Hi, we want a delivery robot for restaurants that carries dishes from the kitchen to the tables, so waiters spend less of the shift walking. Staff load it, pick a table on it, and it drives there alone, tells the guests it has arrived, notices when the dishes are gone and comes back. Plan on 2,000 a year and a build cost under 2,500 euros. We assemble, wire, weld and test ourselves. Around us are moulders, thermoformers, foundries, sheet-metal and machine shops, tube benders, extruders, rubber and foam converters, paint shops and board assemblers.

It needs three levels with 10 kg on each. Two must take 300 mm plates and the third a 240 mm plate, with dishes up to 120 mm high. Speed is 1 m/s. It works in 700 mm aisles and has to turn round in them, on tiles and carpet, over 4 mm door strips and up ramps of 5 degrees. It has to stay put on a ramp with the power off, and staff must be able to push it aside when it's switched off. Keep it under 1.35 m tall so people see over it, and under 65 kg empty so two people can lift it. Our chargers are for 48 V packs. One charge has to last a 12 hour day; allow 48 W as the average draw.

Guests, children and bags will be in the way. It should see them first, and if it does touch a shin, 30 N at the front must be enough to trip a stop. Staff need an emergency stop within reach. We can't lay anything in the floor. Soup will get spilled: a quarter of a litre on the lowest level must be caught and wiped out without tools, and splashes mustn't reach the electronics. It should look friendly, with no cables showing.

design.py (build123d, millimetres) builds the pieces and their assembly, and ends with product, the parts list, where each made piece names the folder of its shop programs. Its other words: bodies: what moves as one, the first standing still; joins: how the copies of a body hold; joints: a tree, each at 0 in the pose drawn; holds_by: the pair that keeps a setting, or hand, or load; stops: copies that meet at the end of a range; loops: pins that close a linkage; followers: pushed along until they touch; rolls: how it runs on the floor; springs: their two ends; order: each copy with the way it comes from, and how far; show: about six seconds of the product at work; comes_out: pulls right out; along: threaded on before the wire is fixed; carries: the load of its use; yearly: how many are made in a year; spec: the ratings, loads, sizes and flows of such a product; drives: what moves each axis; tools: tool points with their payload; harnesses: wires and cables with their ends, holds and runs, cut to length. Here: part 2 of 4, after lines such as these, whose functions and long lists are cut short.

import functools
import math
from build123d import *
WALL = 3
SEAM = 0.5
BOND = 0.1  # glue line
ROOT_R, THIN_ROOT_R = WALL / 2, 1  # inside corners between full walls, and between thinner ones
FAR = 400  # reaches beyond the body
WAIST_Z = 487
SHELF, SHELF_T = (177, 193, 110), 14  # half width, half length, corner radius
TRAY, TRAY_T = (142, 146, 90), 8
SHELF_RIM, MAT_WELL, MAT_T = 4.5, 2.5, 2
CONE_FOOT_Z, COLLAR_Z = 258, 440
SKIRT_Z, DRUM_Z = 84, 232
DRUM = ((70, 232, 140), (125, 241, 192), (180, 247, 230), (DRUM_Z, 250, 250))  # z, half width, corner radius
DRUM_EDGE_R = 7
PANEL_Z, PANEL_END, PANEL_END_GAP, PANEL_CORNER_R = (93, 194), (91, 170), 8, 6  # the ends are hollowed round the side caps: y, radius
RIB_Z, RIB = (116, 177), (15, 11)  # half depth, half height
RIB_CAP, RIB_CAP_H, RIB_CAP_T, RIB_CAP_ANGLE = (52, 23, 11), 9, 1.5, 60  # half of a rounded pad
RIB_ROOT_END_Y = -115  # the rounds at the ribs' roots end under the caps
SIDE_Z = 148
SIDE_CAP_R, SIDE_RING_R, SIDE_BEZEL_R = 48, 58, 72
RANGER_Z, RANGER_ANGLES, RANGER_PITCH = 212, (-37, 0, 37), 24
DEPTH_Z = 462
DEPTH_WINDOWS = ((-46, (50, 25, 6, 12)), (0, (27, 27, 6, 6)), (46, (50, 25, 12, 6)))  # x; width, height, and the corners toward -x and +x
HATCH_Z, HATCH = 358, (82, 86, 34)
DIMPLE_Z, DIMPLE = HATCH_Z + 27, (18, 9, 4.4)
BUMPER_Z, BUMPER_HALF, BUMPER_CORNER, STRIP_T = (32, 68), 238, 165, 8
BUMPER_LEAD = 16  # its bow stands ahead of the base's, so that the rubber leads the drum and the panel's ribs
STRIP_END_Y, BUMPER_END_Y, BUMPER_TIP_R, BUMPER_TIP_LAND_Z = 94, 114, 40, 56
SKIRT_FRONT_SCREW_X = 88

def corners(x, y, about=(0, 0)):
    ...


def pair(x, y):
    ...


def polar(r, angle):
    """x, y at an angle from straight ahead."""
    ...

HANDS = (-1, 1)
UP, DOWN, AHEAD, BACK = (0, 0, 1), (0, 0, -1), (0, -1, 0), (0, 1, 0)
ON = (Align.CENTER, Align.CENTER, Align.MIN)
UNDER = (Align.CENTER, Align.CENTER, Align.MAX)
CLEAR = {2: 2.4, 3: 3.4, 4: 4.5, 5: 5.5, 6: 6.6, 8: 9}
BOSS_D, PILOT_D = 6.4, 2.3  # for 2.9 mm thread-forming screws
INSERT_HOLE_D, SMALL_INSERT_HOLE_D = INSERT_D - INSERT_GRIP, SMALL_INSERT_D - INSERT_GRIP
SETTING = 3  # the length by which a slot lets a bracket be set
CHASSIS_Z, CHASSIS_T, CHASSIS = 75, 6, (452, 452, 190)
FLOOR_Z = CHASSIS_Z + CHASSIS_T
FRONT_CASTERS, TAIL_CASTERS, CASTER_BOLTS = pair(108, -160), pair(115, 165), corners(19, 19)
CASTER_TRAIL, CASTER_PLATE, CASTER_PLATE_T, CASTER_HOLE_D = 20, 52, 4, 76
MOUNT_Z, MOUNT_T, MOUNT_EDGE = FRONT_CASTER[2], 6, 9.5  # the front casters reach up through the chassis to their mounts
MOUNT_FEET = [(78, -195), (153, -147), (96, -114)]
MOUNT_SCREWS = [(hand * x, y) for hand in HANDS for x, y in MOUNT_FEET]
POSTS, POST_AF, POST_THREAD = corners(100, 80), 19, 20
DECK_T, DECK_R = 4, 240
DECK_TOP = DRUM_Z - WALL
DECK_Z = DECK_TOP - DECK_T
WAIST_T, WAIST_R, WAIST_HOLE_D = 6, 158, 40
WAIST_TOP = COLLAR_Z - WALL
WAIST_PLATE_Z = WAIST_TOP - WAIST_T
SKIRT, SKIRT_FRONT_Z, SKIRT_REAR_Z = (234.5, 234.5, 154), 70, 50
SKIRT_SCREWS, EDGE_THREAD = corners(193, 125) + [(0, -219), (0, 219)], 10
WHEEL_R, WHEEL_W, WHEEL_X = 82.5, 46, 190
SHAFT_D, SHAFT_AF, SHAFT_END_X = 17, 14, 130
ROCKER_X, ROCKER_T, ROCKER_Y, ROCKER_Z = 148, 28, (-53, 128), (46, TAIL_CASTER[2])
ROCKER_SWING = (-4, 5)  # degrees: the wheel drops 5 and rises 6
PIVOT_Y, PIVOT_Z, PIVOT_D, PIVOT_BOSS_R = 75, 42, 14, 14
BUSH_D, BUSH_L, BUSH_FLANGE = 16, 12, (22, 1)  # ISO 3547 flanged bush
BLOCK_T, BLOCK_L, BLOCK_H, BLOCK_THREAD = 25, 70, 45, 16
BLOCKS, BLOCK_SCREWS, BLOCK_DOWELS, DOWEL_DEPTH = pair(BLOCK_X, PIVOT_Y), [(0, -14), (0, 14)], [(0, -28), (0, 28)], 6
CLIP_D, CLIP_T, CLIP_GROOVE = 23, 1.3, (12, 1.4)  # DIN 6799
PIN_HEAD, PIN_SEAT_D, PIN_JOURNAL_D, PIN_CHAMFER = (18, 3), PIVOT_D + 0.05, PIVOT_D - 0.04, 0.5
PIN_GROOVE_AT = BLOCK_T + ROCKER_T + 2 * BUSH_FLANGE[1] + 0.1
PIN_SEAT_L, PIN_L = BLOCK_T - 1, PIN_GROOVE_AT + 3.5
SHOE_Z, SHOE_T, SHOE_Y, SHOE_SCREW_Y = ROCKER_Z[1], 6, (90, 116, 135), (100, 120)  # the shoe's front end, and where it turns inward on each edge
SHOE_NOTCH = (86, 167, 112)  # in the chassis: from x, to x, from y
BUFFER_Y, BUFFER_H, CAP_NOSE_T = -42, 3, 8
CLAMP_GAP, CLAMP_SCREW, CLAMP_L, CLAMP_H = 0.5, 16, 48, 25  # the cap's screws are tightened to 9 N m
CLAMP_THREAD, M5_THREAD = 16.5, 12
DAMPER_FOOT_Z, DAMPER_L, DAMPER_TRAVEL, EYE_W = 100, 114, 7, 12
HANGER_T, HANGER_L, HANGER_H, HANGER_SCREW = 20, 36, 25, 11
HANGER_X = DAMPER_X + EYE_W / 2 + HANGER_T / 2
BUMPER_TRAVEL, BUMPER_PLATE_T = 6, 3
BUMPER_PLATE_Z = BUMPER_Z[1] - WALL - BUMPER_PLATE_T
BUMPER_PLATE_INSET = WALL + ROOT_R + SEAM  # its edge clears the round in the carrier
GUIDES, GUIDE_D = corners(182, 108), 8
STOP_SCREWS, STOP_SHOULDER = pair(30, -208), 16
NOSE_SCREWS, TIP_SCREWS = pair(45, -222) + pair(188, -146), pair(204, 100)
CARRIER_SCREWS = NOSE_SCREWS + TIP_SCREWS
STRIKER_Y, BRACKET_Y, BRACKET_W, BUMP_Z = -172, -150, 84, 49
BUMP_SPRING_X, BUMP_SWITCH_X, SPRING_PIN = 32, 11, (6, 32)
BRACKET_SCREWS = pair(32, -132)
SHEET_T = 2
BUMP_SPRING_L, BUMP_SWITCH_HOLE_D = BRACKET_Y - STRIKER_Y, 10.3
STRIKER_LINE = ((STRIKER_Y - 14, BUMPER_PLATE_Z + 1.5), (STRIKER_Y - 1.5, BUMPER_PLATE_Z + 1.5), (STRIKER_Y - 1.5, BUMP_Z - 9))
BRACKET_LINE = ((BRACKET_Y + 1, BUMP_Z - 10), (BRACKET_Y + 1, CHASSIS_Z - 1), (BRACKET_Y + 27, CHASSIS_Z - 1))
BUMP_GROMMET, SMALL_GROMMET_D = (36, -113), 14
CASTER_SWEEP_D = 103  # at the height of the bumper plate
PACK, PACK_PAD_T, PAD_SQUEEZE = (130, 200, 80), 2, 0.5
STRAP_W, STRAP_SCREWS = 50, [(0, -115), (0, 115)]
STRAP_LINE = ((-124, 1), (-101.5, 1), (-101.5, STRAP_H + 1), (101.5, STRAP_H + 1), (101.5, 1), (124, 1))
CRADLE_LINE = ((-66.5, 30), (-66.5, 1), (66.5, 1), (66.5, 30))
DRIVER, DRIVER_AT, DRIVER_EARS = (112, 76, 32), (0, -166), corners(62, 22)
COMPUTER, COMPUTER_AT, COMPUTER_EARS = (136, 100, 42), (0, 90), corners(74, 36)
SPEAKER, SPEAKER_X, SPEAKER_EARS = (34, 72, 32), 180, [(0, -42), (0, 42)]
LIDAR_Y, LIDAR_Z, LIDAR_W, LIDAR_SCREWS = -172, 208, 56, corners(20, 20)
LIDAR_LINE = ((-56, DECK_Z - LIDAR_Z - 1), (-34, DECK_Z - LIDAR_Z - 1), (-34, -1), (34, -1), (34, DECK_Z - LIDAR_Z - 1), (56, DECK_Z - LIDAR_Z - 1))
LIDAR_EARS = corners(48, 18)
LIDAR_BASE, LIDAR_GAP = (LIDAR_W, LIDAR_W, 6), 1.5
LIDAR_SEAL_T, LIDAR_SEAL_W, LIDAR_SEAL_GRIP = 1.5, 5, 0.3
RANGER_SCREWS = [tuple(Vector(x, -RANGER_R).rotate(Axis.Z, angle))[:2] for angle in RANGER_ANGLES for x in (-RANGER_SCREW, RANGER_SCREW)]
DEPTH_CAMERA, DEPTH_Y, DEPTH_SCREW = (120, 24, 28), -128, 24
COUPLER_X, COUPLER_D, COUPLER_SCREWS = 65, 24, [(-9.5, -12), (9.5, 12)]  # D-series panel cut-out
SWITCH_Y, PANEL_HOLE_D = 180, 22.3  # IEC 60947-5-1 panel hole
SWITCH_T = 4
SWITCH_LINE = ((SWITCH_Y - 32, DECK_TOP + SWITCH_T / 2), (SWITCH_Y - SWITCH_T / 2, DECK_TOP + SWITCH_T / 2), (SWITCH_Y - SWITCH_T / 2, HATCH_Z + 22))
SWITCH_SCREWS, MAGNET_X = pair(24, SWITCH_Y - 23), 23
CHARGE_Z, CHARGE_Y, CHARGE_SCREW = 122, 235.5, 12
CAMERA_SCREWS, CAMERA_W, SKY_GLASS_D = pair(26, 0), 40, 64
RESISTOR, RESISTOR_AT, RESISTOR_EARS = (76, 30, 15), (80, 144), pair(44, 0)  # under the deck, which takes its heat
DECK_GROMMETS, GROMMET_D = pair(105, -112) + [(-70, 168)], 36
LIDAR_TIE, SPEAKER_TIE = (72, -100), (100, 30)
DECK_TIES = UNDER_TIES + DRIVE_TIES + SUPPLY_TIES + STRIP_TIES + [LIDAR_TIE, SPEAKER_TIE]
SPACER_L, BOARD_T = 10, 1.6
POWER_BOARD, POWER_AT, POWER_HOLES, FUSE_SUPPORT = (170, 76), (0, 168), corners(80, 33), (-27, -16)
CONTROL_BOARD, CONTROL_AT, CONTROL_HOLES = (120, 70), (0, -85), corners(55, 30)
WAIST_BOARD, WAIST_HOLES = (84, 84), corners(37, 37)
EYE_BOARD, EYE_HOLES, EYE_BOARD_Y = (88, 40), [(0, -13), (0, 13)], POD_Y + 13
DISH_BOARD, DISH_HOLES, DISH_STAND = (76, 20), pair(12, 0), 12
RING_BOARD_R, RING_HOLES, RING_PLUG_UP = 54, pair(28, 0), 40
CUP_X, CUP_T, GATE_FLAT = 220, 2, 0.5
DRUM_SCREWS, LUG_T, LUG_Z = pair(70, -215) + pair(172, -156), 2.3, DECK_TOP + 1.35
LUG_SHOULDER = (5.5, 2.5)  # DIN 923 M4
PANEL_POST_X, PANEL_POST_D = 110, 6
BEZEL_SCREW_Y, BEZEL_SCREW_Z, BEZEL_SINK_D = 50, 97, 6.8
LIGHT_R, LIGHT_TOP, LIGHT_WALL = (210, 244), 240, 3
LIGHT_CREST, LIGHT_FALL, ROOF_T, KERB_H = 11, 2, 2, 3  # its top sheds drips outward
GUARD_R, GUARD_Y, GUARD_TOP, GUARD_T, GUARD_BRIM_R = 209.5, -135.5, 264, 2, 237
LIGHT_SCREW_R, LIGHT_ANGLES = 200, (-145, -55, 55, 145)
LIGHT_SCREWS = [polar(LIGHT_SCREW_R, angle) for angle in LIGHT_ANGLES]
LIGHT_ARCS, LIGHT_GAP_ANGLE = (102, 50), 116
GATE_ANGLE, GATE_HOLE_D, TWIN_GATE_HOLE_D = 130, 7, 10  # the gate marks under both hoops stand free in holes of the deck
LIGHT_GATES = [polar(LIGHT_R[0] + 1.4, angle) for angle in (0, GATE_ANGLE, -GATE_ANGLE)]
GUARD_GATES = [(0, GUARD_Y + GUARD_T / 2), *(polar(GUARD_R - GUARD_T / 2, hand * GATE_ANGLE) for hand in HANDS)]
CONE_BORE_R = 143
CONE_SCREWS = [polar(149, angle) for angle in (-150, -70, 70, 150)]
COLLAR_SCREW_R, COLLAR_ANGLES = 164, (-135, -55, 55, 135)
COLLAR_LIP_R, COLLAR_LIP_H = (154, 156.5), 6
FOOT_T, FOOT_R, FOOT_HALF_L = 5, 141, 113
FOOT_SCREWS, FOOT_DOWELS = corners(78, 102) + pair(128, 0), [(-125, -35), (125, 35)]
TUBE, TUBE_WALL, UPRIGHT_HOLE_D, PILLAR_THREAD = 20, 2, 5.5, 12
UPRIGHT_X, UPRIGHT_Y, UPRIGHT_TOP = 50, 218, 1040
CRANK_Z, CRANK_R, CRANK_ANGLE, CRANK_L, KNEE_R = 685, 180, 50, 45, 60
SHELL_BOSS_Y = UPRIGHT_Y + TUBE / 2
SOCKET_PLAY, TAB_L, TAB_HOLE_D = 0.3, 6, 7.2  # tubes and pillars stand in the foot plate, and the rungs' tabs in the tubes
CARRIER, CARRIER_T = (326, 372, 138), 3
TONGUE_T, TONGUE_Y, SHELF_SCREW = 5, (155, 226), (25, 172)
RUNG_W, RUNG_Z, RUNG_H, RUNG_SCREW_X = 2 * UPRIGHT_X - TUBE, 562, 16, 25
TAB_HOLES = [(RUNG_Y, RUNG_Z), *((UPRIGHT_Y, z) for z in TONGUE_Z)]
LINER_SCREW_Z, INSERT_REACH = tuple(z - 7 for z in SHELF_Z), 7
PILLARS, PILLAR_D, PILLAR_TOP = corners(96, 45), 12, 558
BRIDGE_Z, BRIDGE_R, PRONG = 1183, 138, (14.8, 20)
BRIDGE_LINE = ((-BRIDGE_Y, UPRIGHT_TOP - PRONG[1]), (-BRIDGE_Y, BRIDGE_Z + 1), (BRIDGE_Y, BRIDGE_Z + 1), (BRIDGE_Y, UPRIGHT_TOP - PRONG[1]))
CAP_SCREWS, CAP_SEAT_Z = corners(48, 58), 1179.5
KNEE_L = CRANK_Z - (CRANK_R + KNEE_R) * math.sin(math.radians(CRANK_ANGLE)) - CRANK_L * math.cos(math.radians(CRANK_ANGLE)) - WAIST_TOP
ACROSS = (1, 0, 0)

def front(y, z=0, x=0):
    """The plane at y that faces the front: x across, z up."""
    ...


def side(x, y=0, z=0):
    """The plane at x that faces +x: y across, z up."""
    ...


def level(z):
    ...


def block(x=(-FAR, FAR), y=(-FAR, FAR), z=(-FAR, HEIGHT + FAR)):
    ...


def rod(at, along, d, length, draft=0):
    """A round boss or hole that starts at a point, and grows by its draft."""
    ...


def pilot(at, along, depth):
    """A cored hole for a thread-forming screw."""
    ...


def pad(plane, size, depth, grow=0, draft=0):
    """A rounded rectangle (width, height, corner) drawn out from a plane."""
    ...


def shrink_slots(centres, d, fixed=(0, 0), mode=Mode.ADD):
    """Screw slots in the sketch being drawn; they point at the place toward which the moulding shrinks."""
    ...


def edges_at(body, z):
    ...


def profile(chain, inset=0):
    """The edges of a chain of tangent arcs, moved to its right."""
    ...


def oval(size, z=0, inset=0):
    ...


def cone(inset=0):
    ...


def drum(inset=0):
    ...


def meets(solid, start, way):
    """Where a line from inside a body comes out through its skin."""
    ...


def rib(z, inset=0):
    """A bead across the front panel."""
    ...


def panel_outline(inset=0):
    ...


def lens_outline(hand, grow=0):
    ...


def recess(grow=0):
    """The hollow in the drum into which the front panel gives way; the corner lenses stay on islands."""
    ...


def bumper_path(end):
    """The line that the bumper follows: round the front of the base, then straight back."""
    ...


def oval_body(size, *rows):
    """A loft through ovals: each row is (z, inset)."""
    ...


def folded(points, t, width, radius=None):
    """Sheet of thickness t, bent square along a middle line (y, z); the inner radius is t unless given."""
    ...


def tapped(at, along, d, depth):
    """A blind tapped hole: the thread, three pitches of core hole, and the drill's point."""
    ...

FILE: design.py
def mat(size):
    with BuildPart() as sheet:
        extrude(Face(oval(size, 0, SHELF_RIM + 0.8)), MAT_T, dir=UP)
    return sheet.part


def make_shelf_mat():
    return mat(SHELF)


def make_tray_mat():
    return mat(TRAY)


# ======== Base shells

def depth_windows(grow, draft):
    with BuildPart() as windows:
        for x, (width, height, *radii) in DEPTH_WINDOWS:
            with BuildSketch(front(-120, DEPTH_Z, x)) as outline:
                Rectangle(width + 2 * grow, height + 2 * grow)
                for end, radius in zip((0, -1), radii):
                    fillet(outline.vertices().group_by(Axis.X)[end], radius + grow)
            extrude(amount=80, taper=draft)
    return windows.part.solids()


def hatch_opening(grow=0):
    return pad(front(170, HATCH_Z), HATCH, -100, grow - 9, -1)


def make_collar():
    with BuildPart() as collar:
        add(cone())
        add(block(z=(COLLAR_Z, WAIST_Z)), mode=Mode.INTERSECT)
        chamfer(collar.faces().sort_by(Axis.Z)[0].edges(), SEAM)
        add(cone(WALL) & block(z=(0, WAIST_Z - WALL)), mode=Mode.SUBTRACT)
        add(rod((0, 0, WAIST_Z), UP, 2 * COLLAR_LIP_R[1], COLLAR_LIP_H, -3))  # lip that centres the shells' feet
        add(rod((0, 0, WAIST_Z + COLLAR_LIP_H), DOWN, 2 * COLLAR_LIP_R[0], COLLAR_LIP_H + WALL, 1), mode=Mode.SUBTRACT)
        with BuildPart(mode=Mode.PRIVATE) as boss:
            add(pad(Plane((0, -COLLAR_SCREW_R - 7, COLLAR_Z)), (BOSS_D - 1.4, 19, 2.4), 45, draft=-0.6))
            add(cone(WALL / 2), mode=Mode.INTERSECT)
        add([boss.part.rotate(Axis.Z, angle) for angle in COLLAR_ANGLES])
        add([pilot((*polar(COLLAR_SCREW_R, angle), COLLAR_Z), UP, 20) for angle in COLLAR_ANGLES], mode=Mode.SUBTRACT)
        add(depth_windows(-0.7, -1), mode=Mode.SUBTRACT)
    return collar.part


def make_camera_window():
    with BuildPart() as pane:
        add([light & cone(0.3) for light in depth_windows(0.2, 1)])
        add(pad(front(-120, DEPTH_Z), (152, 36, 6), 80) & cone(WALL + BOND))  # flange behind the collar
        add(cone(WALL + 1.6), mode=Mode.SUBTRACT)
    return pane.part


def make_cone():
    with BuildPart() as shell:
        add(cone())
        add(block(z=(CONE_FOOT_Z, COLLAR_Z)), mode=Mode.INTERSECT)
        add(cone(WALL) & block(z=(0, WAIST_TOP)), mode=Mode.SUBTRACT)
        fillet(edges_at(shell, WAIST_TOP), ROOT_R)
        with BuildSketch(level(WAIST_TOP)):  # top flange
            Circle(CONE_BORE_R)
            with Locations((0, DEPTH_Y + 10)):
                RectangleRounded(DEPTH_CAMERA[0] + 4, DEPTH_CAMERA[1] + 24, 3)
            with Locations(CONE_SCREWS):
                Circle(CLEAR[4] / 2)
            with Locations([polar(COLLAR_SCREW_R, angle) for angle in COLLAR_ANGLES]):
                Circle(CLEAR[3] / 2)
        extrude(amount=WALL, mode=Mode.SUBTRACT)
        add(hatch_opening(), mode=Mode.SUBTRACT)
    return shell.part


def make_switch_cover():
    with BuildPart() as cover:
        add(pad(front(170, HATCH_Z), HATCH, -100))
        add(cone(-2.6), mode=Mode.INTERSECT)
        face, flanks = (set(cover.faces().filter_by(lambda face: (face.geom_type in (GeomType.PLANE, GeomType.CYLINDER)) == straight).edges()) for straight in (False, True))
        fillet(list(face & flanks), 0.6)
        add(pad(front(170, DIMPLE_Z), DIMPLE, -100) - cone(-1.7), mode=Mode.SUBTRACT)
        add(cone(-BOND), mode=Mode.SUBTRACT)
        add(pad(front(170, HATCH_Z + HATCH[1] / 2), (24, 8, 3), -100) & cone(-1.2), mode=Mode.SUBTRACT)  # nail notch
        for x, z in pair(MAGNET_X, HATCH_Z):  # magnet posts
            add(rod((x, SWITCH_Y, z), BACK, 9, 40, 0.6) & cone(-1.5))
            add([rod((x, SWITCH_Y, z), BACK, 6.1, 3), rod((x, SWITCH_Y, z), BACK, 5.2, 25, -0.6)], mode=Mode.SUBTRACT)
        add((pad(front(170, HATCH_Z), HATCH, -100, -9.4, -1) - pad(front(170, HATCH_Z), HATCH, -100, -9.8, 1) & cone(-1.5)) - cone(WALL))  # locating lip
    return cover.part


@functools.cache
def drum_half():
    """What the drum's halves share, lying at the front."""
    with BuildPart() as half:
        add(drum())
        add(block(y=(-FAR, -SEAM / 2), z=(SKIRT_Z + BOND, FAR)), mode=Mode.INTERSECT)
        add(drum(WALL), mode=Mode.SUBTRACT)
        add(drum_mouth(), mode=Mode.SUBTRACT)
        for x, y in DRUM_SCREWS:  # forked lugs that wedge under the heads of the deck's shoulder screws
            tip = front(y + 6, LUG_Z, x)
            add(pad(tip, (13, LUG_T - 0.15, 0.5), 26 + abs(x) / 10, draft=-0.6) & drum_mouth(1))
            add(pad(tip, (LUG_SHOULDER[0] + 0.4, 10, 1), 9, draft=1), mode=Mode.SUBTRACT)
        add(side_opening(), mode=Mode.SUBTRACT)
    return half.part


def drum_mouth(grow=0):
    return rod((0, 0, DECK_Z), UP, 2 * (DRUM[-1][1] - DRUM_EDGE_R + grow), 40)


def side_opening(grow=0):
    with BuildPart() as opening:
        with BuildSketch(side(-FAR, 0, SIDE_Z)):
            Circle(SIDE_RING_R + 3 + THIN_ROOT_R + grow)
            Rectangle(70 + 2 * grow, 100, align=(Align.CENTER, Align.MAX))
        extrude(amount=2 * FAR)
    return opening.part


@functools.cache
def panel_seats():
    """Where the front panel bears on its four springs, and then on its two switches."""
    rows = [*((z, -4) for z in RIB_Z), (sum(RIB_Z) / 2, WALL + 3)]
    return [Vector(x, round(meets(drum(), (x, 0, z), AHEAD).Y) + back, z) for height, back in rows for x, z in pair(PANEL_POST_X, height)]


def panel_wells(grow=0):
    """The cups in the recess that hold these springs and switches."""
    return [rod(seat + (0, BUMP_SPRING_L + grow, 0), AHEAD, (10 if seat.Z in RIB_Z else 24) + 2 * grow, BUMP_SPRING_L + grow + 6, 1) for seat in panel_seats()]


@functools.cache
def bezel_seats():
    """Where the side bezels' screws enter the drum, and the way out there: front pair, then rear pair."""
    point, out = max(drum().find_intersection_points(Axis((0, BEZEL_SCREW_Y, BEZEL_SCREW_Z), ACROSS)), key=lambda hit: hit[0].X)
    return [(Vector(i * point.X, j * point.Y, point.Z), Vector(i * out.X, j * out.Y, out.Z)) for i, j in corners(1, 1)]


def make_drum_front(drilled=True):
    with BuildPart() as half:
        add(drum_half())
        eyes = [(Vector(x, -DRUM[-1][1] + 3).rotate(Axis.Z, angle).X, 13 * math.cos(math.radians(angle))) for angle in RANGER_ANGLES for x, _ in pair(RANGER_PITCH / 2, 0)]
        add([pad(front(-150, RANGER_Z, x), (width, 13, 4), 120) for x, width in eyes], mode=Mode.SUBTRACT)
        add(recess(WALL) + panel_wells(SHEET_T) & drum(WALL / 2))
        add([recess(), *panel_wells()], mode=Mode.SUBTRACT)
        add([rod(seat, BACK, PANEL_POST_D + 0.7 if seat.Z in RIB_Z else BUMP_SWITCH_HOLE_D, BUMP_SPRING_L + SHEET_T) for seat in panel_seats()], mode=Mode.SUBTRACT)
        if drilled:
            add([rod(seat + out, -out, SMALL_INSERT_HOLE_D, WALL + 2) for seat, out in bezel_seats()[:2]], mode=Mode.SUBTRACT)
    return half.part


def make_drum_rear(drilled=True):
    with BuildPart() as half:
        add(drum_half(), rotation=(0, 0, 180))
        add(pad(front(CHARGE_Y, CHARGE_Z), (36, 18, 8), -3.5, draft=-2))  # seat of the charge socket
        add(rod((0, CHARGE_Y - 1, CHARGE_Z), BACK, 12.4, 9, 1), mode=Mode.SUBTRACT)
        add([rod((x, CHARGE_Y + 4, z), BACK, 6.4, 4, 2) + rod((x, CHARGE_Y - 1, z), BACK, CLEAR[3], 6) for x, z in pair(CHARGE_SCREW, CHARGE_Z)], mode=Mode.SUBTRACT)
        if drilled:
            add([rod(seat + out, -out, SMALL_INSERT_HOLE_D, WALL + 2) for seat, out in bezel_seats()[2:]], mode=Mode.SUBTRACT)
    return half.part


def panel_stem(seat):
    """Crossed fins that stand on the front panel's back; under a spring, with the post that guides it."""
    back = rib(seat.Z, WALL) if seat.Z in RIB_Z else drum(WALL)
    root, out = min(back.find_intersection_points(Axis(seat, AHEAD)), key=lambda hit: hit[0].Y)
    end = seat + (0, BUMP_SPRING_L + SHEET_T, 0)
    with BuildPart() as stem:
        add([pad(front(seat.Y, seat.Z, seat.X), size, 14, draft=-0.6) for size in ((9.4, 1.6, 0.5), (1.6, 9.4, 0.5))])
        if seat.Z in RIB_Z:
            add(rod(end, AHEAD, PANEL_POST_D, 40, 0.55))
            add(pilot(end, AHEAD, 25), mode=Mode.SUBTRACT)
        split(bisect_by=Plane(root + out * 0.8, z_dir=out), keep=Keep.BOTTOM)
    return stem.part


def make_front_panel():
    """The upper bumper, for what overhangs the rubber strip. It floats on four sprung posts."""
    with BuildPart() as panel:
        add(drum())
        add(panel_outline(), mode=Mode.INTERSECT)
        add([rib(z) for z in RIB_Z])
        ends = panel.part & block(y=(RIB_ROOT_END_Y, FAR))
        add(block(y=(-FAR, RIB_ROOT_END_Y)), mode=Mode.INTERSECT)
        fillet(panel.edges().filter_by_position(Axis.Z, PANEL_Z[0] + 1, PANEL_Z[1] - 1).sort_by(SortBy.LENGTH)[-2 * len(RIB_Z):], ROOT_R)
        add(ends)
        add(drum(WALL), mode=Mode.SUBTRACT)
        add([rib(z, WALL) for z in RIB_Z], mode=Mode.SUBTRACT)
        add([lens_outline(hand, 3) for hand in HANDS], mode=Mode.SUBTRACT)
        add([panel_stem(seat) for seat in panel_seats()])
    return panel.part


def rib_cap_form(inset=0):
    with BuildPart() as form:
        add(pad(level(0), RIB_CAP, RIB_CAP_H - inset, -inset))
        fillet(form.faces().sort_by(Axis.Z)[-1].edges(), RIB_CAP_H - 1 - inset)
    return form.part


def make_rib_cap():
    """The blunt end of a rib. Built about the middle of its mouth, on the panel's face."""
    with BuildPart() as cap:
        add(rib_cap_form())
        add(rib_cap_form(RIB_CAP_T), mode=Mode.SUBTRACT)
        split(bisect_by=Plane.YZ)
    return cap.part


def rib_cap_seat(hand, z):
    half = RIB_CAP[0] / 4
    angle = hand * (RIB_CAP_ANGLE + math.degrees(half / DRUM[-1][1]))
    point, out = max(drum().find_intersection_points(Axis((0, 0, z), (*polar(1, angle), 0))), key=lambda hit: hand * hit[0].X)
    return Plane(point, Vector(UP).cross(out) * hand, out).location * Pos(-half, 0, BOND)


@functools.cache
def make_right_lens():
    with BuildPart() as lens:
        add(lens_outline(1))
        add(drum(-2 - BOND), mode=Mode.INTERSECT)
        add(drum(-BOND), mode=Mode.SUBTRACT)
    return lens.part


def make_left_lens():
    with BuildPart() as lens:
        add(make_right_lens())
        mirror(about=Plane.YZ, mode=Mode.REPLACE)
    return lens.part


def cup(r, start, draft=1):
    """A body about the side cap's axis, from x outward."""
    return rod((start, 0, SIDE_Z), (1, 0, 0), 2 * r, 40, draft)


def cup_edges(body, r):
    """The edges round a cup's wall that starts at this radius: at its floor, and at its mouth."""
    edges = body.edges().filter_by(lambda edge: edge.geom_type != GeomType.LINE and all(abs(math.hypot((edge @ t).Y, (edge @ t).Z - SIDE_Z) - r) < 0.7 for t in (0, 0.3, 0.6)))
    return edges.filter_by_position(Axis.X, 0, CUP_X + WALL), edges.filter_by_position(Axis.X, CUP_X + WALL, FAR)


def make_side_bezel(drilled=True):
    with BuildPart() as bezel:
        with BuildSketch(side(CUP_X - 20, 0, SIDE_Z)) as arch:
            Circle(SIDE_BEZEL_R)
            with Locations((0, SKIRT_Z - SIDE_Z)):
                Rectangle(2 * SIDE_BEZEL_R - 6, 2 * (SIDE_Z - SKIRT_Z) - 20)
                Trapezoid(2 * SIDE_BEZEL_R + 8, 14, 60, align=(Align.CENTER, Align.MIN))
                Rectangle(FAR, FAR, align=(Align.CENTER, Align.MAX), mode=Mode.SUBTRACT)
            fillet(arch.vertices().filter_by_position(Axis.Y, SKIRT_Z - SIDE_Z + 1, 0), 30)
        extrude(amount=60)
        add(drum(-CUP_T - BOND), mode=Mode.INTERSECT)
        add(drum(-BOND) - cup(SIDE_RING_R + CUP_T, CUP_X), mode=Mode.SUBTRACT)
        add(cup(SIDE_RING_R, CUP_X + CUP_T), mode=Mode.SUBTRACT)
        fillet(cup_edges(bezel, SIDE_RING_R)[0] + cup_edges(bezel, SIDE_RING_R + CUP_T)[1], THIN_ROOT_R)
        fillet(cup_edges(bezel, SIDE_RING_R + CUP_T)[0], THIN_ROOT_R + CUP_T)
        with BuildSketch(side(CUP_X, 0, SIDE_Z)):
            with Locations(RING_HOLES):
                Circle(CLEAR[3] / 2)
            with Locations((0, RING_PLUG_UP)):
                RectangleRounded(20, 18, 2)
        extrude(amount=CUP_T, mode=Mode.SUBTRACT)
        if drilled:  # two flush screws tie the drum's halves together
            with Locations([Plane(seat + out * (CUP_T + BOND), z_dir=out) for seat, out in bezel_seats()[1::2]]):
                CounterSinkHole(CLEAR[3] / 2, BEZEL_SINK_D / 2, CUP_T + 1, 90)
    return bezel.part


def make_side_light_ring():
    with BuildPart() as ring:
        add(cup(SIDE_RING_R - BOND, CUP_X + CUP_T))
        add(drum(-1.5), mode=Mode.INTERSECT)
        add(cup(SIDE_RING_R - CUP_T, CUP_X, -1) & drum(1), mode=Mode.SUBTRACT)
        add(cup(SIDE_CAP_R + 0.3, CUP_X, 0), mode=Mode.SUBTRACT)
        fillet(cup_edges(ring, SIDE_RING_R - CUP_T)[1], THIN_ROOT_R)
        chamfer(cup_edges(ring, SIDE_RING_R - BOND)[0], 0.8)  # clears the round in the bezel's cup
        split(bisect_by=Plane((CUP_X, 0, SIDE_Z + SIDE_RING_R - GATE_FLAT), z_dir=Vector(UP).rotate(Axis.Y, -0.8)), keep=Keep.BOTTOM)  # a flat keeps the gate mark off the bezel
    return ring.part


def make_side_cap():
    with BuildPart() as cap:
        add(cup(SIDE_CAP_R, CUP_X, 0))
        add(drum(-WALL - 0.2), mode=Mode.INTERSECT)
        add(drum(-0.2), mode=Mode.SUBTRACT)
        seats = [(CUP_X + CUP_T + BOARD_T, y, SIDE_Z) for y, _ in RING_HOLES]
        add([rod(seat, (1, 0, 0), BOSS_D - 0.4, 30, 0.6) & drum(-1.5) for seat in seats])  # bosses
        add([pilot(seat, (1, 0, 0), 18.5) for seat in seats], mode=Mode.SUBTRACT)
    return cap.part


def lead_ways(grow=0):
    """Gaps under the light ring's inner wall, for the strips' leads."""
    return [pad(Plane((0, -LIGHT_R[0], DECK_TOP)), (60, 12, 1), 5 + grow, grow, 3).rotate(Axis.Z, hand * LIGHT_GAP_ANGLE) for hand in HANDS]


def ring_lugs(z, thick, grow=0, draft=0):
    """The lugs by which light ring and slot guard are screwed down together."""
    return [pad(Plane((0, -LIGHT_SCREW_R - 2, z)), (12, 20, 1), thick, grow, draft).rotate(Axis.Z, angle) for angle in LIGHT_ANGLES]


def lidar_way(grow=0):
    """The gap for the lidar's cable, under the roof."""
    return pad(Plane((LIDAR_TIE[0], GUARD_Y, DECK_TOP)), (16, 12, 1), 7 + grow, grow, 3)


def ring_slots():
    """The screws' slots in light ring and slot guard; they keep both hoops centred."""
    with BuildPart() as slots:
        with BuildSketch(level(DECK_TOP)):
            shrink_slots(LIGHT_SCREWS, CLEAR[4])
        extrude(amount=LIGHT_WALL + GUARD_T)
    return slots.part


def roofed_room(grow=0):
    """The deck ahead of the slot guard."""
    with BuildPart() as room:
        with BuildSketch(level(DECK_TOP)) as plan:
            Circle(LIGHT_R[0] + grow)
            split(bisect_by=front(GUARD_Y - LIGHT_WALL + grow), keep=Keep.TOP)
            fillet(plan.vertices().group_by(Axis.Y)[-1], 2 + grow)
        extrude(amount=LIGHT_TOP - ROOF_T - DECK_TOP + grow, taper=1)
        fillet(edges_at(room, LIGHT_TOP - ROOF_T + grow), THIN_ROOT_R)
    return room.part


def make_light_ring():
    """It roofs the deck up to the slot guard and round the lidar, so that what is splashed into the slot runs off outside."""
    inner, outer = LIGHT_R
    crest, eaves = inner + LIGHT_CREST, LIGHT_TOP - LIGHT_FALL
    with BuildPart() as ring:
        with BuildSketch(Plane.YZ) as section:
            Polygon((0, DECK_TOP), (inner + LIGHT_WALL - 0.2, DECK_TOP), (inner + LIGHT_WALL, LIGHT_TOP - LIGHT_WALL), (crest, LIGHT_TOP - LIGHT_WALL), (outer - LIGHT_WALL - 0.2, eaves - LIGHT_WALL),
                    (outer - LIGHT_WALL, DRUM_Z + BOND), (outer, DRUM_Z + BOND), (outer - 0.2, eaves), (crest, LIGHT_TOP), (0, LIGHT_TOP), align=None)
            fillet(section.vertices().sort_by_distance((outer, eaves))[0], 2)
            fillet([section.vertices().sort_by_distance(root)[0] for root in ((inner + LIGHT_WALL, LIGHT_TOP - LIGHT_WALL), (outer - LIGHT_WALL, eaves - LIGHT_WALL))], ROOT_R)
        revolve(axis=Axis.Z)
        with BuildSketch(level(LIGHT_TOP)):  # a kerb round the guard
            add(guard_plan(-LIGHT_WALL + SEAM))
        extrude(amount=KERB_H, taper=2)
        fillet(edges_at(ring, LIGHT_TOP).filter_by(lambda edge: not edge.is_closed), ROOT_R / 2)
        add([guard_room(-SEAM), roofed_room()], mode=Mode.SUBTRACT)
        add(pad(Plane((0, LIDAR_Y, LIGHT_TOP)), LIDAR_BASE, -ROOF_T, LIDAR_GAP), mode=Mode.SUBTRACT)
        add(ring_lugs(DECK_TOP, LIGHT_WALL))
        add([ring_slots(), *lead_ways(), lidar_way()], mode=Mode.SUBTRACT)
    return ring.part


def make_lidar_seal():
    """Stuck to the light ring's roof, and stretched round the lidar's base."""
    with BuildPart() as seal:
        add(pad(level(0), LIDAR_BASE, LIDAR_SEAL_T, LIDAR_SEAL_W))
        add(pad(level(0), LIDAR_BASE, LIDAR_SEAL_T, -LIDAR_SEAL_GRIP), mode=Mode.SUBTRACT)
    return seal.part


def make_guard_sealant():
    with BuildPart() as bead:
        add(guard_room(-SEAM) & block(z=(LIGHT_TOP, LIGHT_TOP + KERB_H)))
        add(guard_room(), mode=Mode.SUBTRACT)
    return bead.part


def guard_plan(inset):
    with BuildSketch(mode=Mode.PRIVATE) as plan:
        Circle(GUARD_R - inset)
        split(bisect_by=front(GUARD_Y + inset), keep=Keep.BOTTOM)
        fillet(plan.vertices().group_by(Axis.Y)[0], 12 - inset)
    return plan.sketch


def guard_room(inset=0):
    """What the slot guard closes in: the deck behind the lidar."""
    with BuildPart() as room:
        with BuildSketch(level(DECK_TOP)):
            add(guard_plan(inset))
        extrude(amount=GUARD_TOP - DECK_TOP)
        draft(room.faces().sort_by(Axis.Z)[1:-1], level(DECK_TOP), -1.5)
    return room.part


def guard_notches(grow=0):
    """Gaps in the guard's foot: for the strips' leads, the lidar's cable and the speakers' sound."""
    slits = [pad(Plane((x, y, DECK_TOP)), (16, 5, 2), 24 + grow, grow, 3) for along in range(-20, 21, 10) for x, y in pair(GUARD_R, along)]
    return [*lead_ways(grow), lidar_way(grow), *slits]


def make_slot_guard():
    """The black wall and ceiling of the lidar's slot; they keep splashes and fingers from the boards."""
    with BuildPart() as guard:
        add([guard_room(), rod((0, 0, GUARD_TOP), DOWN, 2 * GUARD_BRIM_R, GUARD_T)])
        add(guard_room(GUARD_T), mode=Mode.SUBTRACT)
        for z, radius in ((GUARD_TOP - GUARD_T, THIN_ROOT_R), (GUARD_TOP, THIN_ROOT_R + GUARD_T)):
            fillet(edges_at(guard, z).filter_by(lambda edge: not edge.is_closed), radius)
        add([lug & guard_room(GUARD_T / 2) for lug in ring_lugs(DECK_TOP + LIGHT_WALL, GUARD_T, 1.5)])
        add(ring_lugs(DECK_TOP, LIGHT_WALL, 0.6, 3) + guard_notches() + [ring_slots()], mode=Mode.SUBTRACT)
    return guard.part


def skirt_cutback(grow=0):
    """The room that the skirt leaves for the bumper."""
    with BuildPart() as room:
        with BuildSketch(Plane.YZ):
            with Locations((grow, grow)):
                Polygon((-FAR, 0), (BUMPER_END_Y + 40, 0), (BUMPER_END_Y + 10, SKIRT_FRONT_Z), (-FAR, SKIRT_FRONT_Z), align=None)
        extrude(amount=FAR, both=True)
    return room.part


@functools.cache
def skirt_seats():
    """Where the skirt's two front screws meet the chassis' edge and the skirt's face, and the way out there."""
    centre = Vector(CHASSIS[0] / 2 - CHASSIS[2], CHASSIS[2] - CHASSIS[1] / 2, CHASSIS_Z + CHASSIS_T / 2)
    face = meets(oval_body(SKIRT, (SKIRT_REAR_Z, -0.8), (SKIRT_Z, 0)), (SKIRT_FRONT_SCREW_X, 0, centre.Z), AHEAD)
    out = (face - centre).normalized()
    return [[Vector(hand * v.X, v.Y, v.Z) for v in (centre + out * CHASSIS[2], face, out)] for hand in HANDS]


def make_skirt(drilled=True):
    with BuildPart() as skirt:
        add(oval_body(SKIRT, (SKIRT_REAR_Z, -0.8), (SKIRT_Z, 0)))
        add(oval_body(SKIRT, (SKIRT_Z - 1, WALL + 0.4), (SKIRT_Z + 2.8, WALL + 0.5)) - oval_body(SKIRT, (SKIRT_Z - 2, WALL + 2.5), (SKIRT_Z + 4, WALL + 2.3)) - block(y=(-95, 95)))  # lip that locates the drum
        add(oval_body(SKIRT, (SKIRT_REAR_Z - 1, WALL - 0.8), (FLOOR_Z, WALL)), mode=Mode.SUBTRACT)
        fillet(edges_at(skirt, FLOOR_Z), ROOT_R)
        with BuildSketch(level(FLOOR_Z - 1)):
            RectangleRounded(CHASSIS[0] - 28, CHASSIS[1] - 28, CHASSIS[2] - 14)
            RectangleRounded(2 * WHEEL_X + WHEEL_W + 8, 2 * WHEEL_R + 14, 5)
            with Locations(FRONT_CASTERS):
                Circle(CASTER_HOLE_D / 2)
            with Locations(SKIRT_SCREWS):
                Circle(CLEAR[4] / 2)
        extrude(amount=WALL + 2, mode=Mode.SUBTRACT)
        add(skirt_cutback(), mode=Mode.SUBTRACT)
        for edge, face, out in skirt_seats():
            across = out.cross(Vector(UP))
            add([pad(Plane((*tuple(edge + out * 2 + across * hand * 3.5)[:2], FLOOR_Z), out, DOWN), (4, 2, 0.5), CHASSIS_T, draft=0.6) for hand in HANDS])  # ribs that bear on the chassis
            if drilled:
                with Locations(Plane(face, z_dir=out)):
                    CounterSinkHole(CLEAR[3] / 2, BEZEL_SINK_D / 2, WALL + 1, 90)
    return skirt.part


def make_bumper_carrier():
    low, top = BUMPER_Z
    with BuildPart() as carrier:
        with BuildSketch(front(STRIP_END_Y + 1, 0, -BUMPER_HALF)) as section:
            Polygon((0.35, low), (2.65, low), (WALL, top - WALL), (16, top - WALL), (16, top), (-5, top), (-5, top - WALL), (0, top - WALL), align=None)
            fillet([section.vertices().sort_by_distance((x, top - WALL))[0] for x in (0, WALL)], ROOT_R)
        sweep(path=bumper_path(STRIP_END_Y + 1))
        for x, y in pair(BUMPER_HALF - 4, (STRIP_END_Y + BUMPER_END_Y) / 2):  # hollow tips, rounded from below
            tip = (26, BUMPER_END_Y - STRIP_END_Y, 4)
            rounding = rod((-FAR, BUMPER_END_Y - BUMPER_TIP_R, top), ACROSS, 2 * BUMPER_TIP_R + 1, 2 * FAR)
            add([pad(Plane((x, y, top - WALL)), tip, WALL), pad(Plane((x, y, top - WALL)), tip, low - top + WALL, draft=0.6) & rounding])
            hollow = pad(Plane((x, y, top - WALL)), tip, low - top, -2.8, -0.6)
            add(hollow.fillet(THIN_ROOT_R, edges_at(hollow, top - WALL)), mode=Mode.SUBTRACT)
            add(hollow.translate((0, 2 * WALL, 0)) & block(z=(0, BUMPER_TIP_LAND_Z)), mode=Mode.SUBTRACT)  # the rear wall ends in a land
        with BuildSketch(level(top - WALL)):  # lugs
            with Locations([(x, y - 6) for x, y in NOSE_SCREWS]):
                RectangleRounded(18, 28, 6)
            with Locations(pair(TIP_SCREWS[1][0] + 9, TIP_SCREWS[1][1] + 2)):
                RectangleRounded(32, 18, 5)
            holes((CLEAR[3], CARRIER_SCREWS[:2]))  # the middle pair locates it
            shrink_slots(CARRIER_SCREWS[2:], CLEAR[3], (0, CARRIER_SCREWS[0][1]), Mode.SUBTRACT)
        extrude(amount=WALL)
    return carrier.part


def make_bumper_strip():
    low, top = BUMPER_Z[0], BUMPER_Z[1] - WALL - BOND
    with BuildPart() as strip:
        with BuildSketch(front(STRIP_END_Y - SEAM, 0, -BUMPER_HALF)) as section:
            Polygon((-STRIP_T, low), (0.35 - BOND, low), (-BOND, top), (-STRIP_T, top), align=None)
            fillet(section.vertices().group_by(Axis.X)[0], 6)
            fillet(section.vertices().sort_by_distance((0, top))[0], ROOT_R)  # lies in the carrier's round
        sweep(path=bumper_path(STRIP_END_Y - SEAM))
    return strip.part


# ======== Chassis and frame

def holes(*patterns):
    """Round holes in the sketch being drawn; each pattern is (diameter, centres)."""
    for d, centres in patterns:
        with Locations(centres):
            Circle(d / 2, mode=Mode.SUBTRACT)


def around(centres, pattern):
    return [(x + dx, y + dy) for x, y in centres for dx, dy in pattern]


def make_chassis_plate():
    with BuildPart() as plate:
        with BuildSketch():
            RectangleRounded(*CHASSIS)
            inner, outer, ahead = SHOE_NOTCH
            for x, y, size in ((WHEEL_X + 23, 0, (100, 180, 8)), (SHAFT_END_X + 2, 0, (100, CLAMP_L + 14, 12)),
                               ((inner + outer) / 2, ahead + 60, (outer - inner, 120, 5)), (outer, ahead + 56, (80, 60, 5))):  # wheel; shaft clamp and motor lead; shoe
                with Locations(pair(x, y)):
                    RectangleRounded(*size, mode=Mode.SUBTRACT)
            holes((6, MOUNT_SCREWS + GUIDES + STOP_SCREWS + around(BLOCKS, BLOCK_DOWELS)), (CLEAR[8], POSTS + around(BLOCKS, BLOCK_SCREWS)), (CASTER_HOLE_D, FRONT_CASTERS), (5, STRAP_SCREWS),
                  (SMALL_GROMMET_D, [BUMP_GROMMET]), (4, SKIRT_SCREWS + BRACKET_SCREWS + around([DRIVER_AT], DRIVER_EARS)), (3, around([POWER_AT], POWER_HOLES)))
        extrude(amount=CHASSIS_T)
        add([tapped(edge + out * 0.1 - (0, 0, CHASSIS_Z), -out, 3, EDGE_THREAD) for edge, _, out in skirt_seats()], mode=Mode.SUBTRACT)
    return plate.part

def make_deck():
    with BuildPart() as plate:
        with BuildSketch():
            Circle(DECK_R)
            with Locations((0, LIDAR_Y)):
                RectangleRounded(LIDAR_W + 3, LIDAR_W + 3, 6, mode=Mode.SUBTRACT)
            with Locations(around(DECK_TIES, pair(5, 0))):
                SlotOverall(8, 4, rotation=90, mode=Mode.SUBTRACT)
            holes((CLEAR[8], POSTS), (CLEAR[5], corners(HANGER_X, HANGER_SCREW)), (GROMMET_D, DECK_GROMMETS), (4, around([RESISTOR_AT], RESISTOR_EARS)),
                  (4, DRUM_SCREWS + [(x, -y) for x, y in DRUM_SCREWS] + LIGHT_SCREWS + SWITCH_SCREWS + around([(0, LIDAR_Y)], LIDAR_EARS) + around([COMPUTER_AT], COMPUTER_EARS)),
                  (3, RANGER_SCREWS + around([CONTROL_AT], CONTROL_HOLES) + around(pair(SPEAKER_X, 0), SPEAKER_EARS)),
                  (GATE_HOLE_D, [LIGHT_GATES[0], GUARD_GATES[0]]), (TWIN_GATE_HOLE_D, [polar(LIGHT_R[0], hand * GATE_ANGLE) for hand in HANDS]))
        extrude(amount=DECK_T)
    return plate.part


def make_waist_plate():
    with BuildPart() as plate:
        with BuildSketch():
            Circle(WAIST_R)
            holes((WAIST_HOLE_D, [(0, 0)]), (CLEAR[8], POSTS), (6, FOOT_SCREWS + FOOT_DOWELS), (4, CONE_SCREWS), (COUPLER_D, pair(COUPLER_X, 0) + [(0, DEPTH_Y)]),
                  (CLEAR[4], pair(DEPTH_SCREW, DEPTH_Y)), (3, WAIST_HOLES + around(pair(COUPLER_X, 0), COUPLER_SCREWS)))
        extrude(amount=WAIST_T)
    return plate.part


def post(length):
    with BuildPart() as bar:
        with BuildSketch():
            RegularPolygon(POST_AF / 2, 6, major_radius=False)
        extrude(amount=length)
        add([tapped((0, 0, 0), UP, 8, POST_THREAD), tapped((0, 0, length), DOWN, 8, POST_THREAD)], mode=Mode.SUBTRACT)
    return bar.part


def make_lower_post():
    return post(DECK_Z - FLOOR_Z)


def make_upper_post():
    return post(WAIST_PLATE_Z - DECK_TOP)


def make_foot_plate():
    with BuildPart() as plate:
        with BuildSketch():
            Circle(FOOT_R)
            Rectangle(FAR, 2 * FOOT_HALF_L, mode=Mode.INTERSECT)
            RectangleRounded(166, 124, 15, mode=Mode.SUBTRACT)
            holes((16, POSTS), (7, FOOT_SCREWS), (6.4, FOOT_DOWELS[:1]), (PILLAR_D + SOCKET_PLAY, PILLARS))
            with Locations(corners(UPRIGHT_X, (upright_line() @ 1).Y)):
                RectangleRounded(TUBE + SOCKET_PLAY, TUBE + SOCKET_PLAY, TUBE_WALL + 0.5, mode=Mode.SUBTRACT)
            with Locations(FOOT_DOWELS[1]):
                SlotCenterToCenter(SETTING, 6.4, math.degrees(math.atan2(*FOOT_DOWELS[1][::-1])), mode=Mode.SUBTRACT)
        extrude(amount=FOOT_T)
    return plate.part


def upright_line():
    """The middle of a rear upright, from its top down."""
    return Plane.YZ * Wire(profile(((UPRIGHT_Y, UPRIGHT_TOP), -90, UPRIGHT_TOP - CRANK_Z, ((CRANK_R, CRANK_ANGLE), (CRANK_L, 0), (KNEE_R, -CRANK_ANGLE)), KNEE_L)))


def make_upright():
    with BuildPart() as tube:
        with BuildSketch(Plane((0, UPRIGHT_Y, UPRIGHT_TOP))):
            RectangleRounded(TUBE, TUBE, TUBE_WALL + 0.5)
            RectangleRounded(TUBE - 2 * TUBE_WALL, TUBE - 2 * TUBE_WALL, 0.5, mode=Mode.SUBTRACT)
        sweep(path=upright_line())
        add([rod((0, SHELL_BOSS_Y, z), AHEAD, UPRIGHT_HOLE_D, TUBE) for z in LINER_SCREW_Z], mode=Mode.SUBTRACT)
        add([rod((-TUBE, y, z), ACROSS, TAB_HOLE_D, 2 * TUBE) for y, z in TAB_HOLES], mode=Mode.SUBTRACT)
    return tube.part


def make_shelf_tongue():
    with BuildPart() as plate:
        with BuildSketch() as outline:
            with Locations((0, sum(TONGUE_Y) / 2)):
                Rectangle(RUNG_W, TONGUE_Y[1] - TONGUE_Y[0])
            fillet(outline.vertices().group_by(Axis.Y)[0], 10)
            with Locations((0, UPRIGHT_Y)):
                Rectangle(RUNG_W + 2 * TAB_L, TONGUE_T)
            holes((4, pair(*SHELF_SCREW)))
        extrude(amount=TONGUE_T)
    return plate.part


def make_lower_rung():
    with BuildPart() as plate:
        with BuildSketch():
            Rectangle(RUNG_W, RUNG_H)
            Rectangle(RUNG_W + 2 * TAB_L, TONGUE_T)
            holes((UPRIGHT_HOLE_D, pair(RUNG_SCREW_X, 0)))
        extrude(amount=TONGUE_T)
    return plate.part


def make_tray_pillar():
    with BuildPart() as bar:
        Cylinder(PILLAR_D / 2, PILLAR_TOP - WAIST_TOP, align=ON)
        add(tapped((0, 0, PILLAR_TOP - WAIST_TOP), DOWN, 4, PILLAR_THREAD), mode=Mode.SUBTRACT)
    return bar.part


def make_top_bridge():
    with BuildPart() as bridge:
        add(folded(BRIDGE_LINE, SHEET_T, 2 * UPRIGHT_X + PRONG[0], BRIDGE_R))
        with Locations((0, 0, UPRIGHT_TOP)):  # a prong goes into each tube, as far as its shoulder
            Box(2 * UPRIGHT_X - PRONG[0], 2 * FAR, PRONG[1], align=UNDER, mode=Mode.SUBTRACT)
        with BuildSketch(level(BRIDGE_Z)):
            RectangleRounded(CAMERA_W + 2, CAMERA_W + 2, 4)
            with Locations(CAP_SCREWS):
                Circle(CLEAR[4] / 2)
            with Locations(CAMERA_SCREWS):
                Circle(1)
        extrude(amount=SHEET_T, mode=Mode.SUBTRACT)
    return bridge.part


def make_shelf_carrier():
    with BuildPart() as plate:
        with BuildSketch():
            RectangleRounded(*CARRIER)
            with Locations(corners(*SHELF_SCREW)):
                SlotCenterToCenter(SETTING, CLEAR[4], 90, mode=Mode.SUBTRACT)
        extrude(amount=CARRIER_T)
    return plate.part


def make_battery_cradle():
    """Lies across the robot: its x is the robot's y."""
    with BuildPart() as cradle:
        add(folded(CRADLE_LINE, SHEET_T, PACK[1]))
        with BuildSketch():
            RectangleRounded(2 * STRAP_LINE[-1][0], STRAP_W, 5)
            holes((CLEAR[5], [(y, x) for x, y in STRAP_SCREWS]))
        extrude(amount=SHEET_T)
    return cradle.part


def make_battery_strap():
    with BuildPart() as strap:
        add(folded(STRAP_LINE, SHEET_T, STRAP_W))
        with Locations(STRAP_SCREWS):
            Hole(CLEAR[5] / 2)
    return strap.part


def make_battery_pad():
    with BuildPart() as sheet:
        with BuildSketch():
            RectangleRounded(STRAP_W + 50, PACK[1] - 20, 6)
        extrude(amount=PACK_PAD_T)
    return sheet.part


def make_lidar_bracket():
    """Lies across the robot: its x is the robot's y."""
    with BuildPart() as bracket:
        add(folded(LIDAR_LINE, SHEET_T, LIDAR_W))
        with Locations(LIDAR_SCREWS):
            Hole(CLEAR[3] / 2)
        with Locations([(y, x) for x, y in LIDAR_EARS]):
            Hole(CLEAR[4] / 2)
    return bracket.part


def make_switch_bracket():
    with BuildPart() as bracket:
        add(folded(SWITCH_LINE, SWITCH_T, 70))
        with BuildSketch(level(DECK_TOP)):  # set until it meets the cover's magnets
            with Locations(SWITCH_SCREWS):
                SlotCenterToCenter(SETTING, CLEAR[4], 90)
        extrude(amount=SWITCH_T, mode=Mode.SUBTRACT)
        add(rod((0, SWITCH_Y, HATCH_Z), AHEAD, PANEL_HOLE_D, SWITCH_T), mode=Mode.SUBTRACT)
    return bracket.part


# ======== Suspension

def shaft_seat():
    """The seat that rocker and cap close round the flats of the motor's shaft."""
    RectangleRounded(SHAFT_D + 0.4, SHAFT_AF, 3.5, mode=Mode.SUBTRACT)


def nose_face(z, swing):
    """The tip and the root (y, z about the axle) of a face that lies flat on a buffer at this height, once the rocker has swung so far."""
    tip = Vector(ROCKER_Y[0] - PIVOT_Y, z - PIVOT_Z).rotate(Axis.Z, swing) + (PIVOT_Y, PIVOT_Z - WHEEL_R)
    return (tip.X, tip.Y), (-CLAMP_L / 2, tip.Y - (CLAMP_L / 2 + tip.X) * math.tan(math.radians(swing)))


def make_rocker():
    """Built about the axle."""
    low, top, pivot = (z - WHEEL_R for z in (*ROCKER_Z, PIVOT_Z))
    tip, root = nose_face(CHASSIS_Z - BUFFER_H, ROCKER_SWING[1])
    ends, heel = [tip, (tip[0], low), (ROCKER_Y[1], low), (ROCKER_Y[1], top)], (CLAMP_L / 2, top)
    with BuildPart() as rocker:
        with BuildSketch(Plane.YZ) as outline:
            Polygon(*ends, heel, *pair(CLAMP_L / 2, -CLAMP_GAP / 2)[::-1], root, align=None)
            with Locations((PIVOT_Y, pivot)):
                Circle(PIVOT_BOSS_R)
            for points, radius in ((ends, 2), ((heel, root), 9), (around([(PIVOT_Y, low)], pair(PIVOT_BOSS_R, 0)), 3.5)):
                fillet([outline.vertices().sort_by_distance(point)[0] for point in points], radius)
            shaft_seat()
        extrude(amount=ROCKER_T / 2, both=True)
        with Locations([Plane((hand * ROCKER_T / 2, PIVOT_Y, pivot), z_dir=(hand, 0, 0)) for hand in HANDS]):
            CounterSinkHole(BUSH_D / 2, BUSH_D / 2 + 0.5, counter_sink_angle=90)
        with Locations([(0, y) for y in SHOE_SCREW_Y]):
            Hole(CLEAR[6] / 2)
        add([tapped((0, hand * CLAMP_SCREW, -CLAMP_GAP / 2), DOWN, 6, CLAMP_THREAD) for hand in HANDS], mode=Mode.SUBTRACT)
    return rocker.part


def make_shaft_cap():
    """Built about the axle. It carries the damper's foot, and its nose ends the wheel's drop."""
    tip, root = nose_face(FLOOR_Z + BUFFER_H, ROCKER_SWING[0])
    outer = [*pair(CLAMP_L / 2, CLAMP_GAP / 2 + CLAMP_H)[::-1], (tip[0], tip[1] + CAP_NOSE_T), tip]
    with BuildPart() as cap:
        with BuildSketch(Plane.YZ) as outline:
            Polygon(*pair(CLAMP_L / 2, CLAMP_GAP / 2), *outer, root, align=None)
            for points, radius in ((outer, 2), ([root], 3.5)):
                fillet([outline.vertices().sort_by_distance(point)[0] for point in points], radius)
            shaft_seat()
            holes((6, [(0, DAMPER_FOOT_Z - WHEEL_R)]))
        extrude(amount=ROCKER_T / 2, both=True)
        with Locations((0, -CLAMP_SCREW), (0, CLAMP_SCREW)):
            Hole(CLEAR[6] / 2)
    return cap.part


def make_pivot_block():
    """Built about the middle of the face that lies under the chassis."""
    with BuildPart() as body:
        Box(BLOCK_T, BLOCK_L, BLOCK_H, align=UNDER)
        with Locations(Plane((-BLOCK_T / 2, 0, PIVOT_Z - CHASSIS_Z), z_dir=(-1, 0, 0))):
            CounterSinkHole(PIVOT_D / 2, PIVOT_D / 2 + 0.5, counter_sink_angle=90)
        add([tapped((x, y, 0), DOWN, 8, BLOCK_THREAD) for x, y in BLOCK_SCREWS], mode=Mode.SUBTRACT)
        with Locations(BLOCK_DOWELS):
            add(spun((0, 0), (3, 0), (3, -DOWEL_DEPTH), (0, -DOWEL_DEPTH - 1.8)), mode=Mode.SUBTRACT)
    return body.part


def make_pivot_pin():
    """The head's underside is at zero."""
    with BuildPart() as pin:
        Cylinder(PIN_HEAD[0] / 2, PIN_HEAD[1], align=UNDER)
        Cylinder(PIN_SEAT_D / 2, PIN_SEAT_L, align=ON)
        Cylinder(PIN_JOURNAL_D / 2, PIN_L, align=ON)
        chamfer(pin.edges().sort_by(Axis.Z)[-1], PIN_CHAMFER)
        with BuildSketch(level(PIN_GROOVE_AT)):
            Circle(PIVOT_D)
            Circle(CLIP_GROOVE[0] / 2, mode=Mode.SUBTRACT)
        extrude(amount=CLIP_GROOVE[1], mode=Mode.SUBTRACT)
    return pin.part


def make_caster_shoe():
    """It carries a tail caster on its rocker; the other side's is turned over."""
    (x, y), half = TAIL_CASTERS[1], CASTER_PLATE / 2
    inner, outer = ROCKER_X - ROCKER_T / 2, ROCKER_X + ROCKER_T / 2
    with BuildPart() as shoe:
        with BuildSketch() as outline:
            Polygon((inner, SHOE_Y[0]), (outer, SHOE_Y[0]), (outer, SHOE_Y[2]), (x + half, y + half), (x - half, y + half), (x - half, y - half), (x, SHOE_Y[1]), (inner, SHOE_Y[1]), align=None)
            fillet(outline.vertices(), 4)
            holes((6, around([(x, y)], CASTER_BOLTS) + [(ROCKER_X, along) for along in SHOE_SCREW_Y]))
        extrude(amount=SHOE_T)
    return shoe.part


def make_caster_mount():
    """It carries a front caster on three spacers; the other side's is turned over."""
    bolts = around(FRONT_CASTERS[1:], CASTER_BOLTS)
    with BuildPart() as mount:
        with BuildSketch():
            Polygon(MOUNT_FEET[0], bolts[1], *MOUNT_FEET[1:], align=None)
            offset(amount=MOUNT_EDGE)
            holes((6, bolts), (CLEAR[6], MOUNT_FEET))
        extrude(amount=MOUNT_T)
    return mount.part


def make_damper_hanger():
    """Built about the middle of the face that lies under the deck."""
    with BuildPart() as hanger:
        Box(HANGER_T, HANGER_L, HANGER_H, align=UNDER)
        add(rod((-HANGER_T / 2, 0, DAMPER_FOOT_Z + DAMPER_L - DECK_Z), ACROSS, 6, HANGER_T), mode=Mode.SUBTRACT)
        add([tapped((0, hand * HANGER_SCREW, 0), DOWN, 5, M5_THREAD) for hand in HANDS], mode=Mode.SUBTRACT)
    return hanger.part


def spun(*points):
    """A turned shape from its half section (radius, z)."""
    with BuildPart() as body:
        with BuildSketch(Plane.XZ):
            with BuildLine():
                Polyline(*points, close=True)
            make_face()
        revolve(axis=Axis.Z)
    return body.part


def tube(outer, bore, length):
    with BuildPart() as body:
        Cylinder(outer / 2, length, align=ON)
        Hole(bore / 2)
    return body.part


# ======== Bumper works

BUMP_SPRING_D, BUMP_SPRING_WIRE = 9, 0.7
GUIDE_AF, GUIDE_HEAD, GUIDE_NECK = 14, 3, BUMPER_PLATE_T + 0.3
GUIDE_BODY = CHASSIS_Z - BUMPER_PLATE_Z - GUIDE_NECK + 0.1
GUIDE_STUD, GUIDE_RELIEF, GUIDE_CHAMFER = 8, (4.5, 2), 0.6  # M6


def make_bumper_plate():
    root, window_w, behind = STRIKER_Y - 2 * BUMPER_PLATE_T - 3, 2 * WHEEL_X + WHEEL_W + 8, (Align.CENTER, Align.MIN)
    with BuildPart() as plate:
        with BuildSketch(level(BUMPER_PLATE_Z)):
            with Locations((0, -BUMPER_LEAD)):
                add(Face(oval((BUMPER_HALF, BUMPER_HALF, BUMPER_CORNER), 0, BUMPER_PLATE_INSET)))
                Rectangle(2 * FAR, FAR, align=behind, mode=Mode.SUBTRACT)
                Rectangle(2 * (BUMPER_HALF - BUMPER_PLATE_INSET), BUMPER_LEAD + STRIP_END_Y - 2, align=behind)  # an arm passes outside each wheel to the rear guide
            with Locations((0, GUIDES[3][1] - 14)):
                RectangleRounded(window_w + 4, 48, 5)
            with Locations((0, -BUMPER_TRAVEL / 2)):
                RectangleRounded(window_w, 2 * WHEEL_R + BUMPER_TRAVEL + 15, 20, mode=Mode.SUBTRACT)
            Rectangle(2 * (GUIDES[3][0] - 14), FAR, align=behind, mode=Mode.SUBTRACT)
            with Locations((0, root + 60)):
                RectangleRounded(BRACKET_W + 6, 120, 2, mode=Mode.SUBTRACT)
            with Locations([(x, y - BUMPER_TRAVEL / 2) for x, y in FRONT_CASTERS]):  # the casters swivel in these
                SlotCenterToCenter(BUMPER_TRAVEL, CASTER_SWEEP_D, 90, mode=Mode.SUBTRACT)
        extrude(amount=BUMPER_PLATE_T)
        add(folded(STRIKER_LINE, BUMPER_PLATE_T, BRACKET_W))
        with BuildSketch(level(BUMPER_PLATE_Z)):
            with Locations([(x, y + 2) for x, y in GUIDES]):  # forks that slide onto the guides from the front
                SlotOverall(26, GUIDE_D + 0.6, rotation=90)
            with Locations([(x, y + 14) for x, y in GUIDES]):
                Rectangle(15, 15, rotation=45)
            with Locations([(x, y - BUMPER_TRAVEL / 2) for x, y in STOP_SCREWS]):
                SlotOverall(GUIDE_D + BUMPER_TRAVEL, GUIDE_D + 0.6, rotation=90)
            with Locations(CARRIER_SCREWS):
                Circle(1.5)
        extrude(amount=BUMPER_PLATE_T, mode=Mode.SUBTRACT)
        add([rod((x, STRIKER_Y, z), AHEAD, SPRING_PIN[0], BUMPER_PLATE_T) for x, z in pair(BUMP_SPRING_X, BUMP_Z)], mode=Mode.SUBTRACT)
    return plate.part


def make_bumper_bracket():
    with BuildPart() as bracket:
        add(folded(BRACKET_LINE, SHEET_T, BRACKET_W))
        with BuildSketch(level(CHASSIS_Z)):  # set until the plungers just meet the bumper
            with Locations(BRACKET_SCREWS):
                SlotCenterToCenter(SETTING, CLEAR[4], 90)
        extrude(amount=-SHEET_T, mode=Mode.SUBTRACT)
        add([rod((x, BRACKET_Y, z), BACK, d, SHEET_T) for d, across in ((CLEAR[6], BUMP_SPRING_X), (BUMP_SWITCH_HOLE_D, BUMP_SWITCH_X)) for x, z in pair(across, BUMP_Z)], mode=Mode.SUBTRACT)
    return bracket.part


def make_bumper_guide():
    """A hexagon spool with a stud; the face that bears on the chassis is at zero."""
    with BuildPart() as guide:
        with BuildSketch():
            RegularPolygon(GUIDE_AF / 2, 6, major_radius=False)
        extrude(amount=-GUIDE_BODY - GUIDE_NECK - GUIDE_HEAD)
        Cylinder(3, GUIDE_STUD, align=ON)
        chamfer(guide.edges().sort_by(Axis.Z)[-1], GUIDE_CHAMFER)
        for z, d, width in ((0, *GUIDE_RELIEF), (-GUIDE_BODY - GUIDE_NECK, GUIDE_D, GUIDE_NECK)):
            with BuildSketch(level(z)):
                Circle(GUIDE_AF)
                Circle(d / 2, mode=Mode.SUBTRACT)
            extrude(amount=width, mode=Mode.SUBTRACT)
    return guide.part


def make_bumper_spring():
    return tube(BUMP_SPRING_D, BUMP_SPRING_D - 2 * BUMP_SPRING_WIRE, BUMP_SPRING_L)


# ======== Circuit boards, bare

def board(size, centres):
    with BuildPart() as laminate:
        with BuildSketch():
            RectangleRounded(*size, 3)
            holes((3.2, centres))
        extrude(amount=BOARD_T)
    return laminate.part


def make_power_board():
    return board(POWER_BOARD, POWER_HOLES)


def make_control_board():
    return board(CONTROL_BOARD, CONTROL_HOLES)


def make_waist_board():
    return board(WAIST_BOARD, WAIST_HOLES)


def make_eye_board():
    return board(EYE_BOARD, EYE_HOLES)


def make_dish_sensor_board():
    return board(DISH_BOARD, DISH_HOLES)


def make_side_light_board():
    with BuildPart() as laminate:
        with BuildSketch():
            Circle(RING_BOARD_R)
            holes((3.2, RING_HOLES))
        extrude(amount=BOARD_T)
    return laminate.part
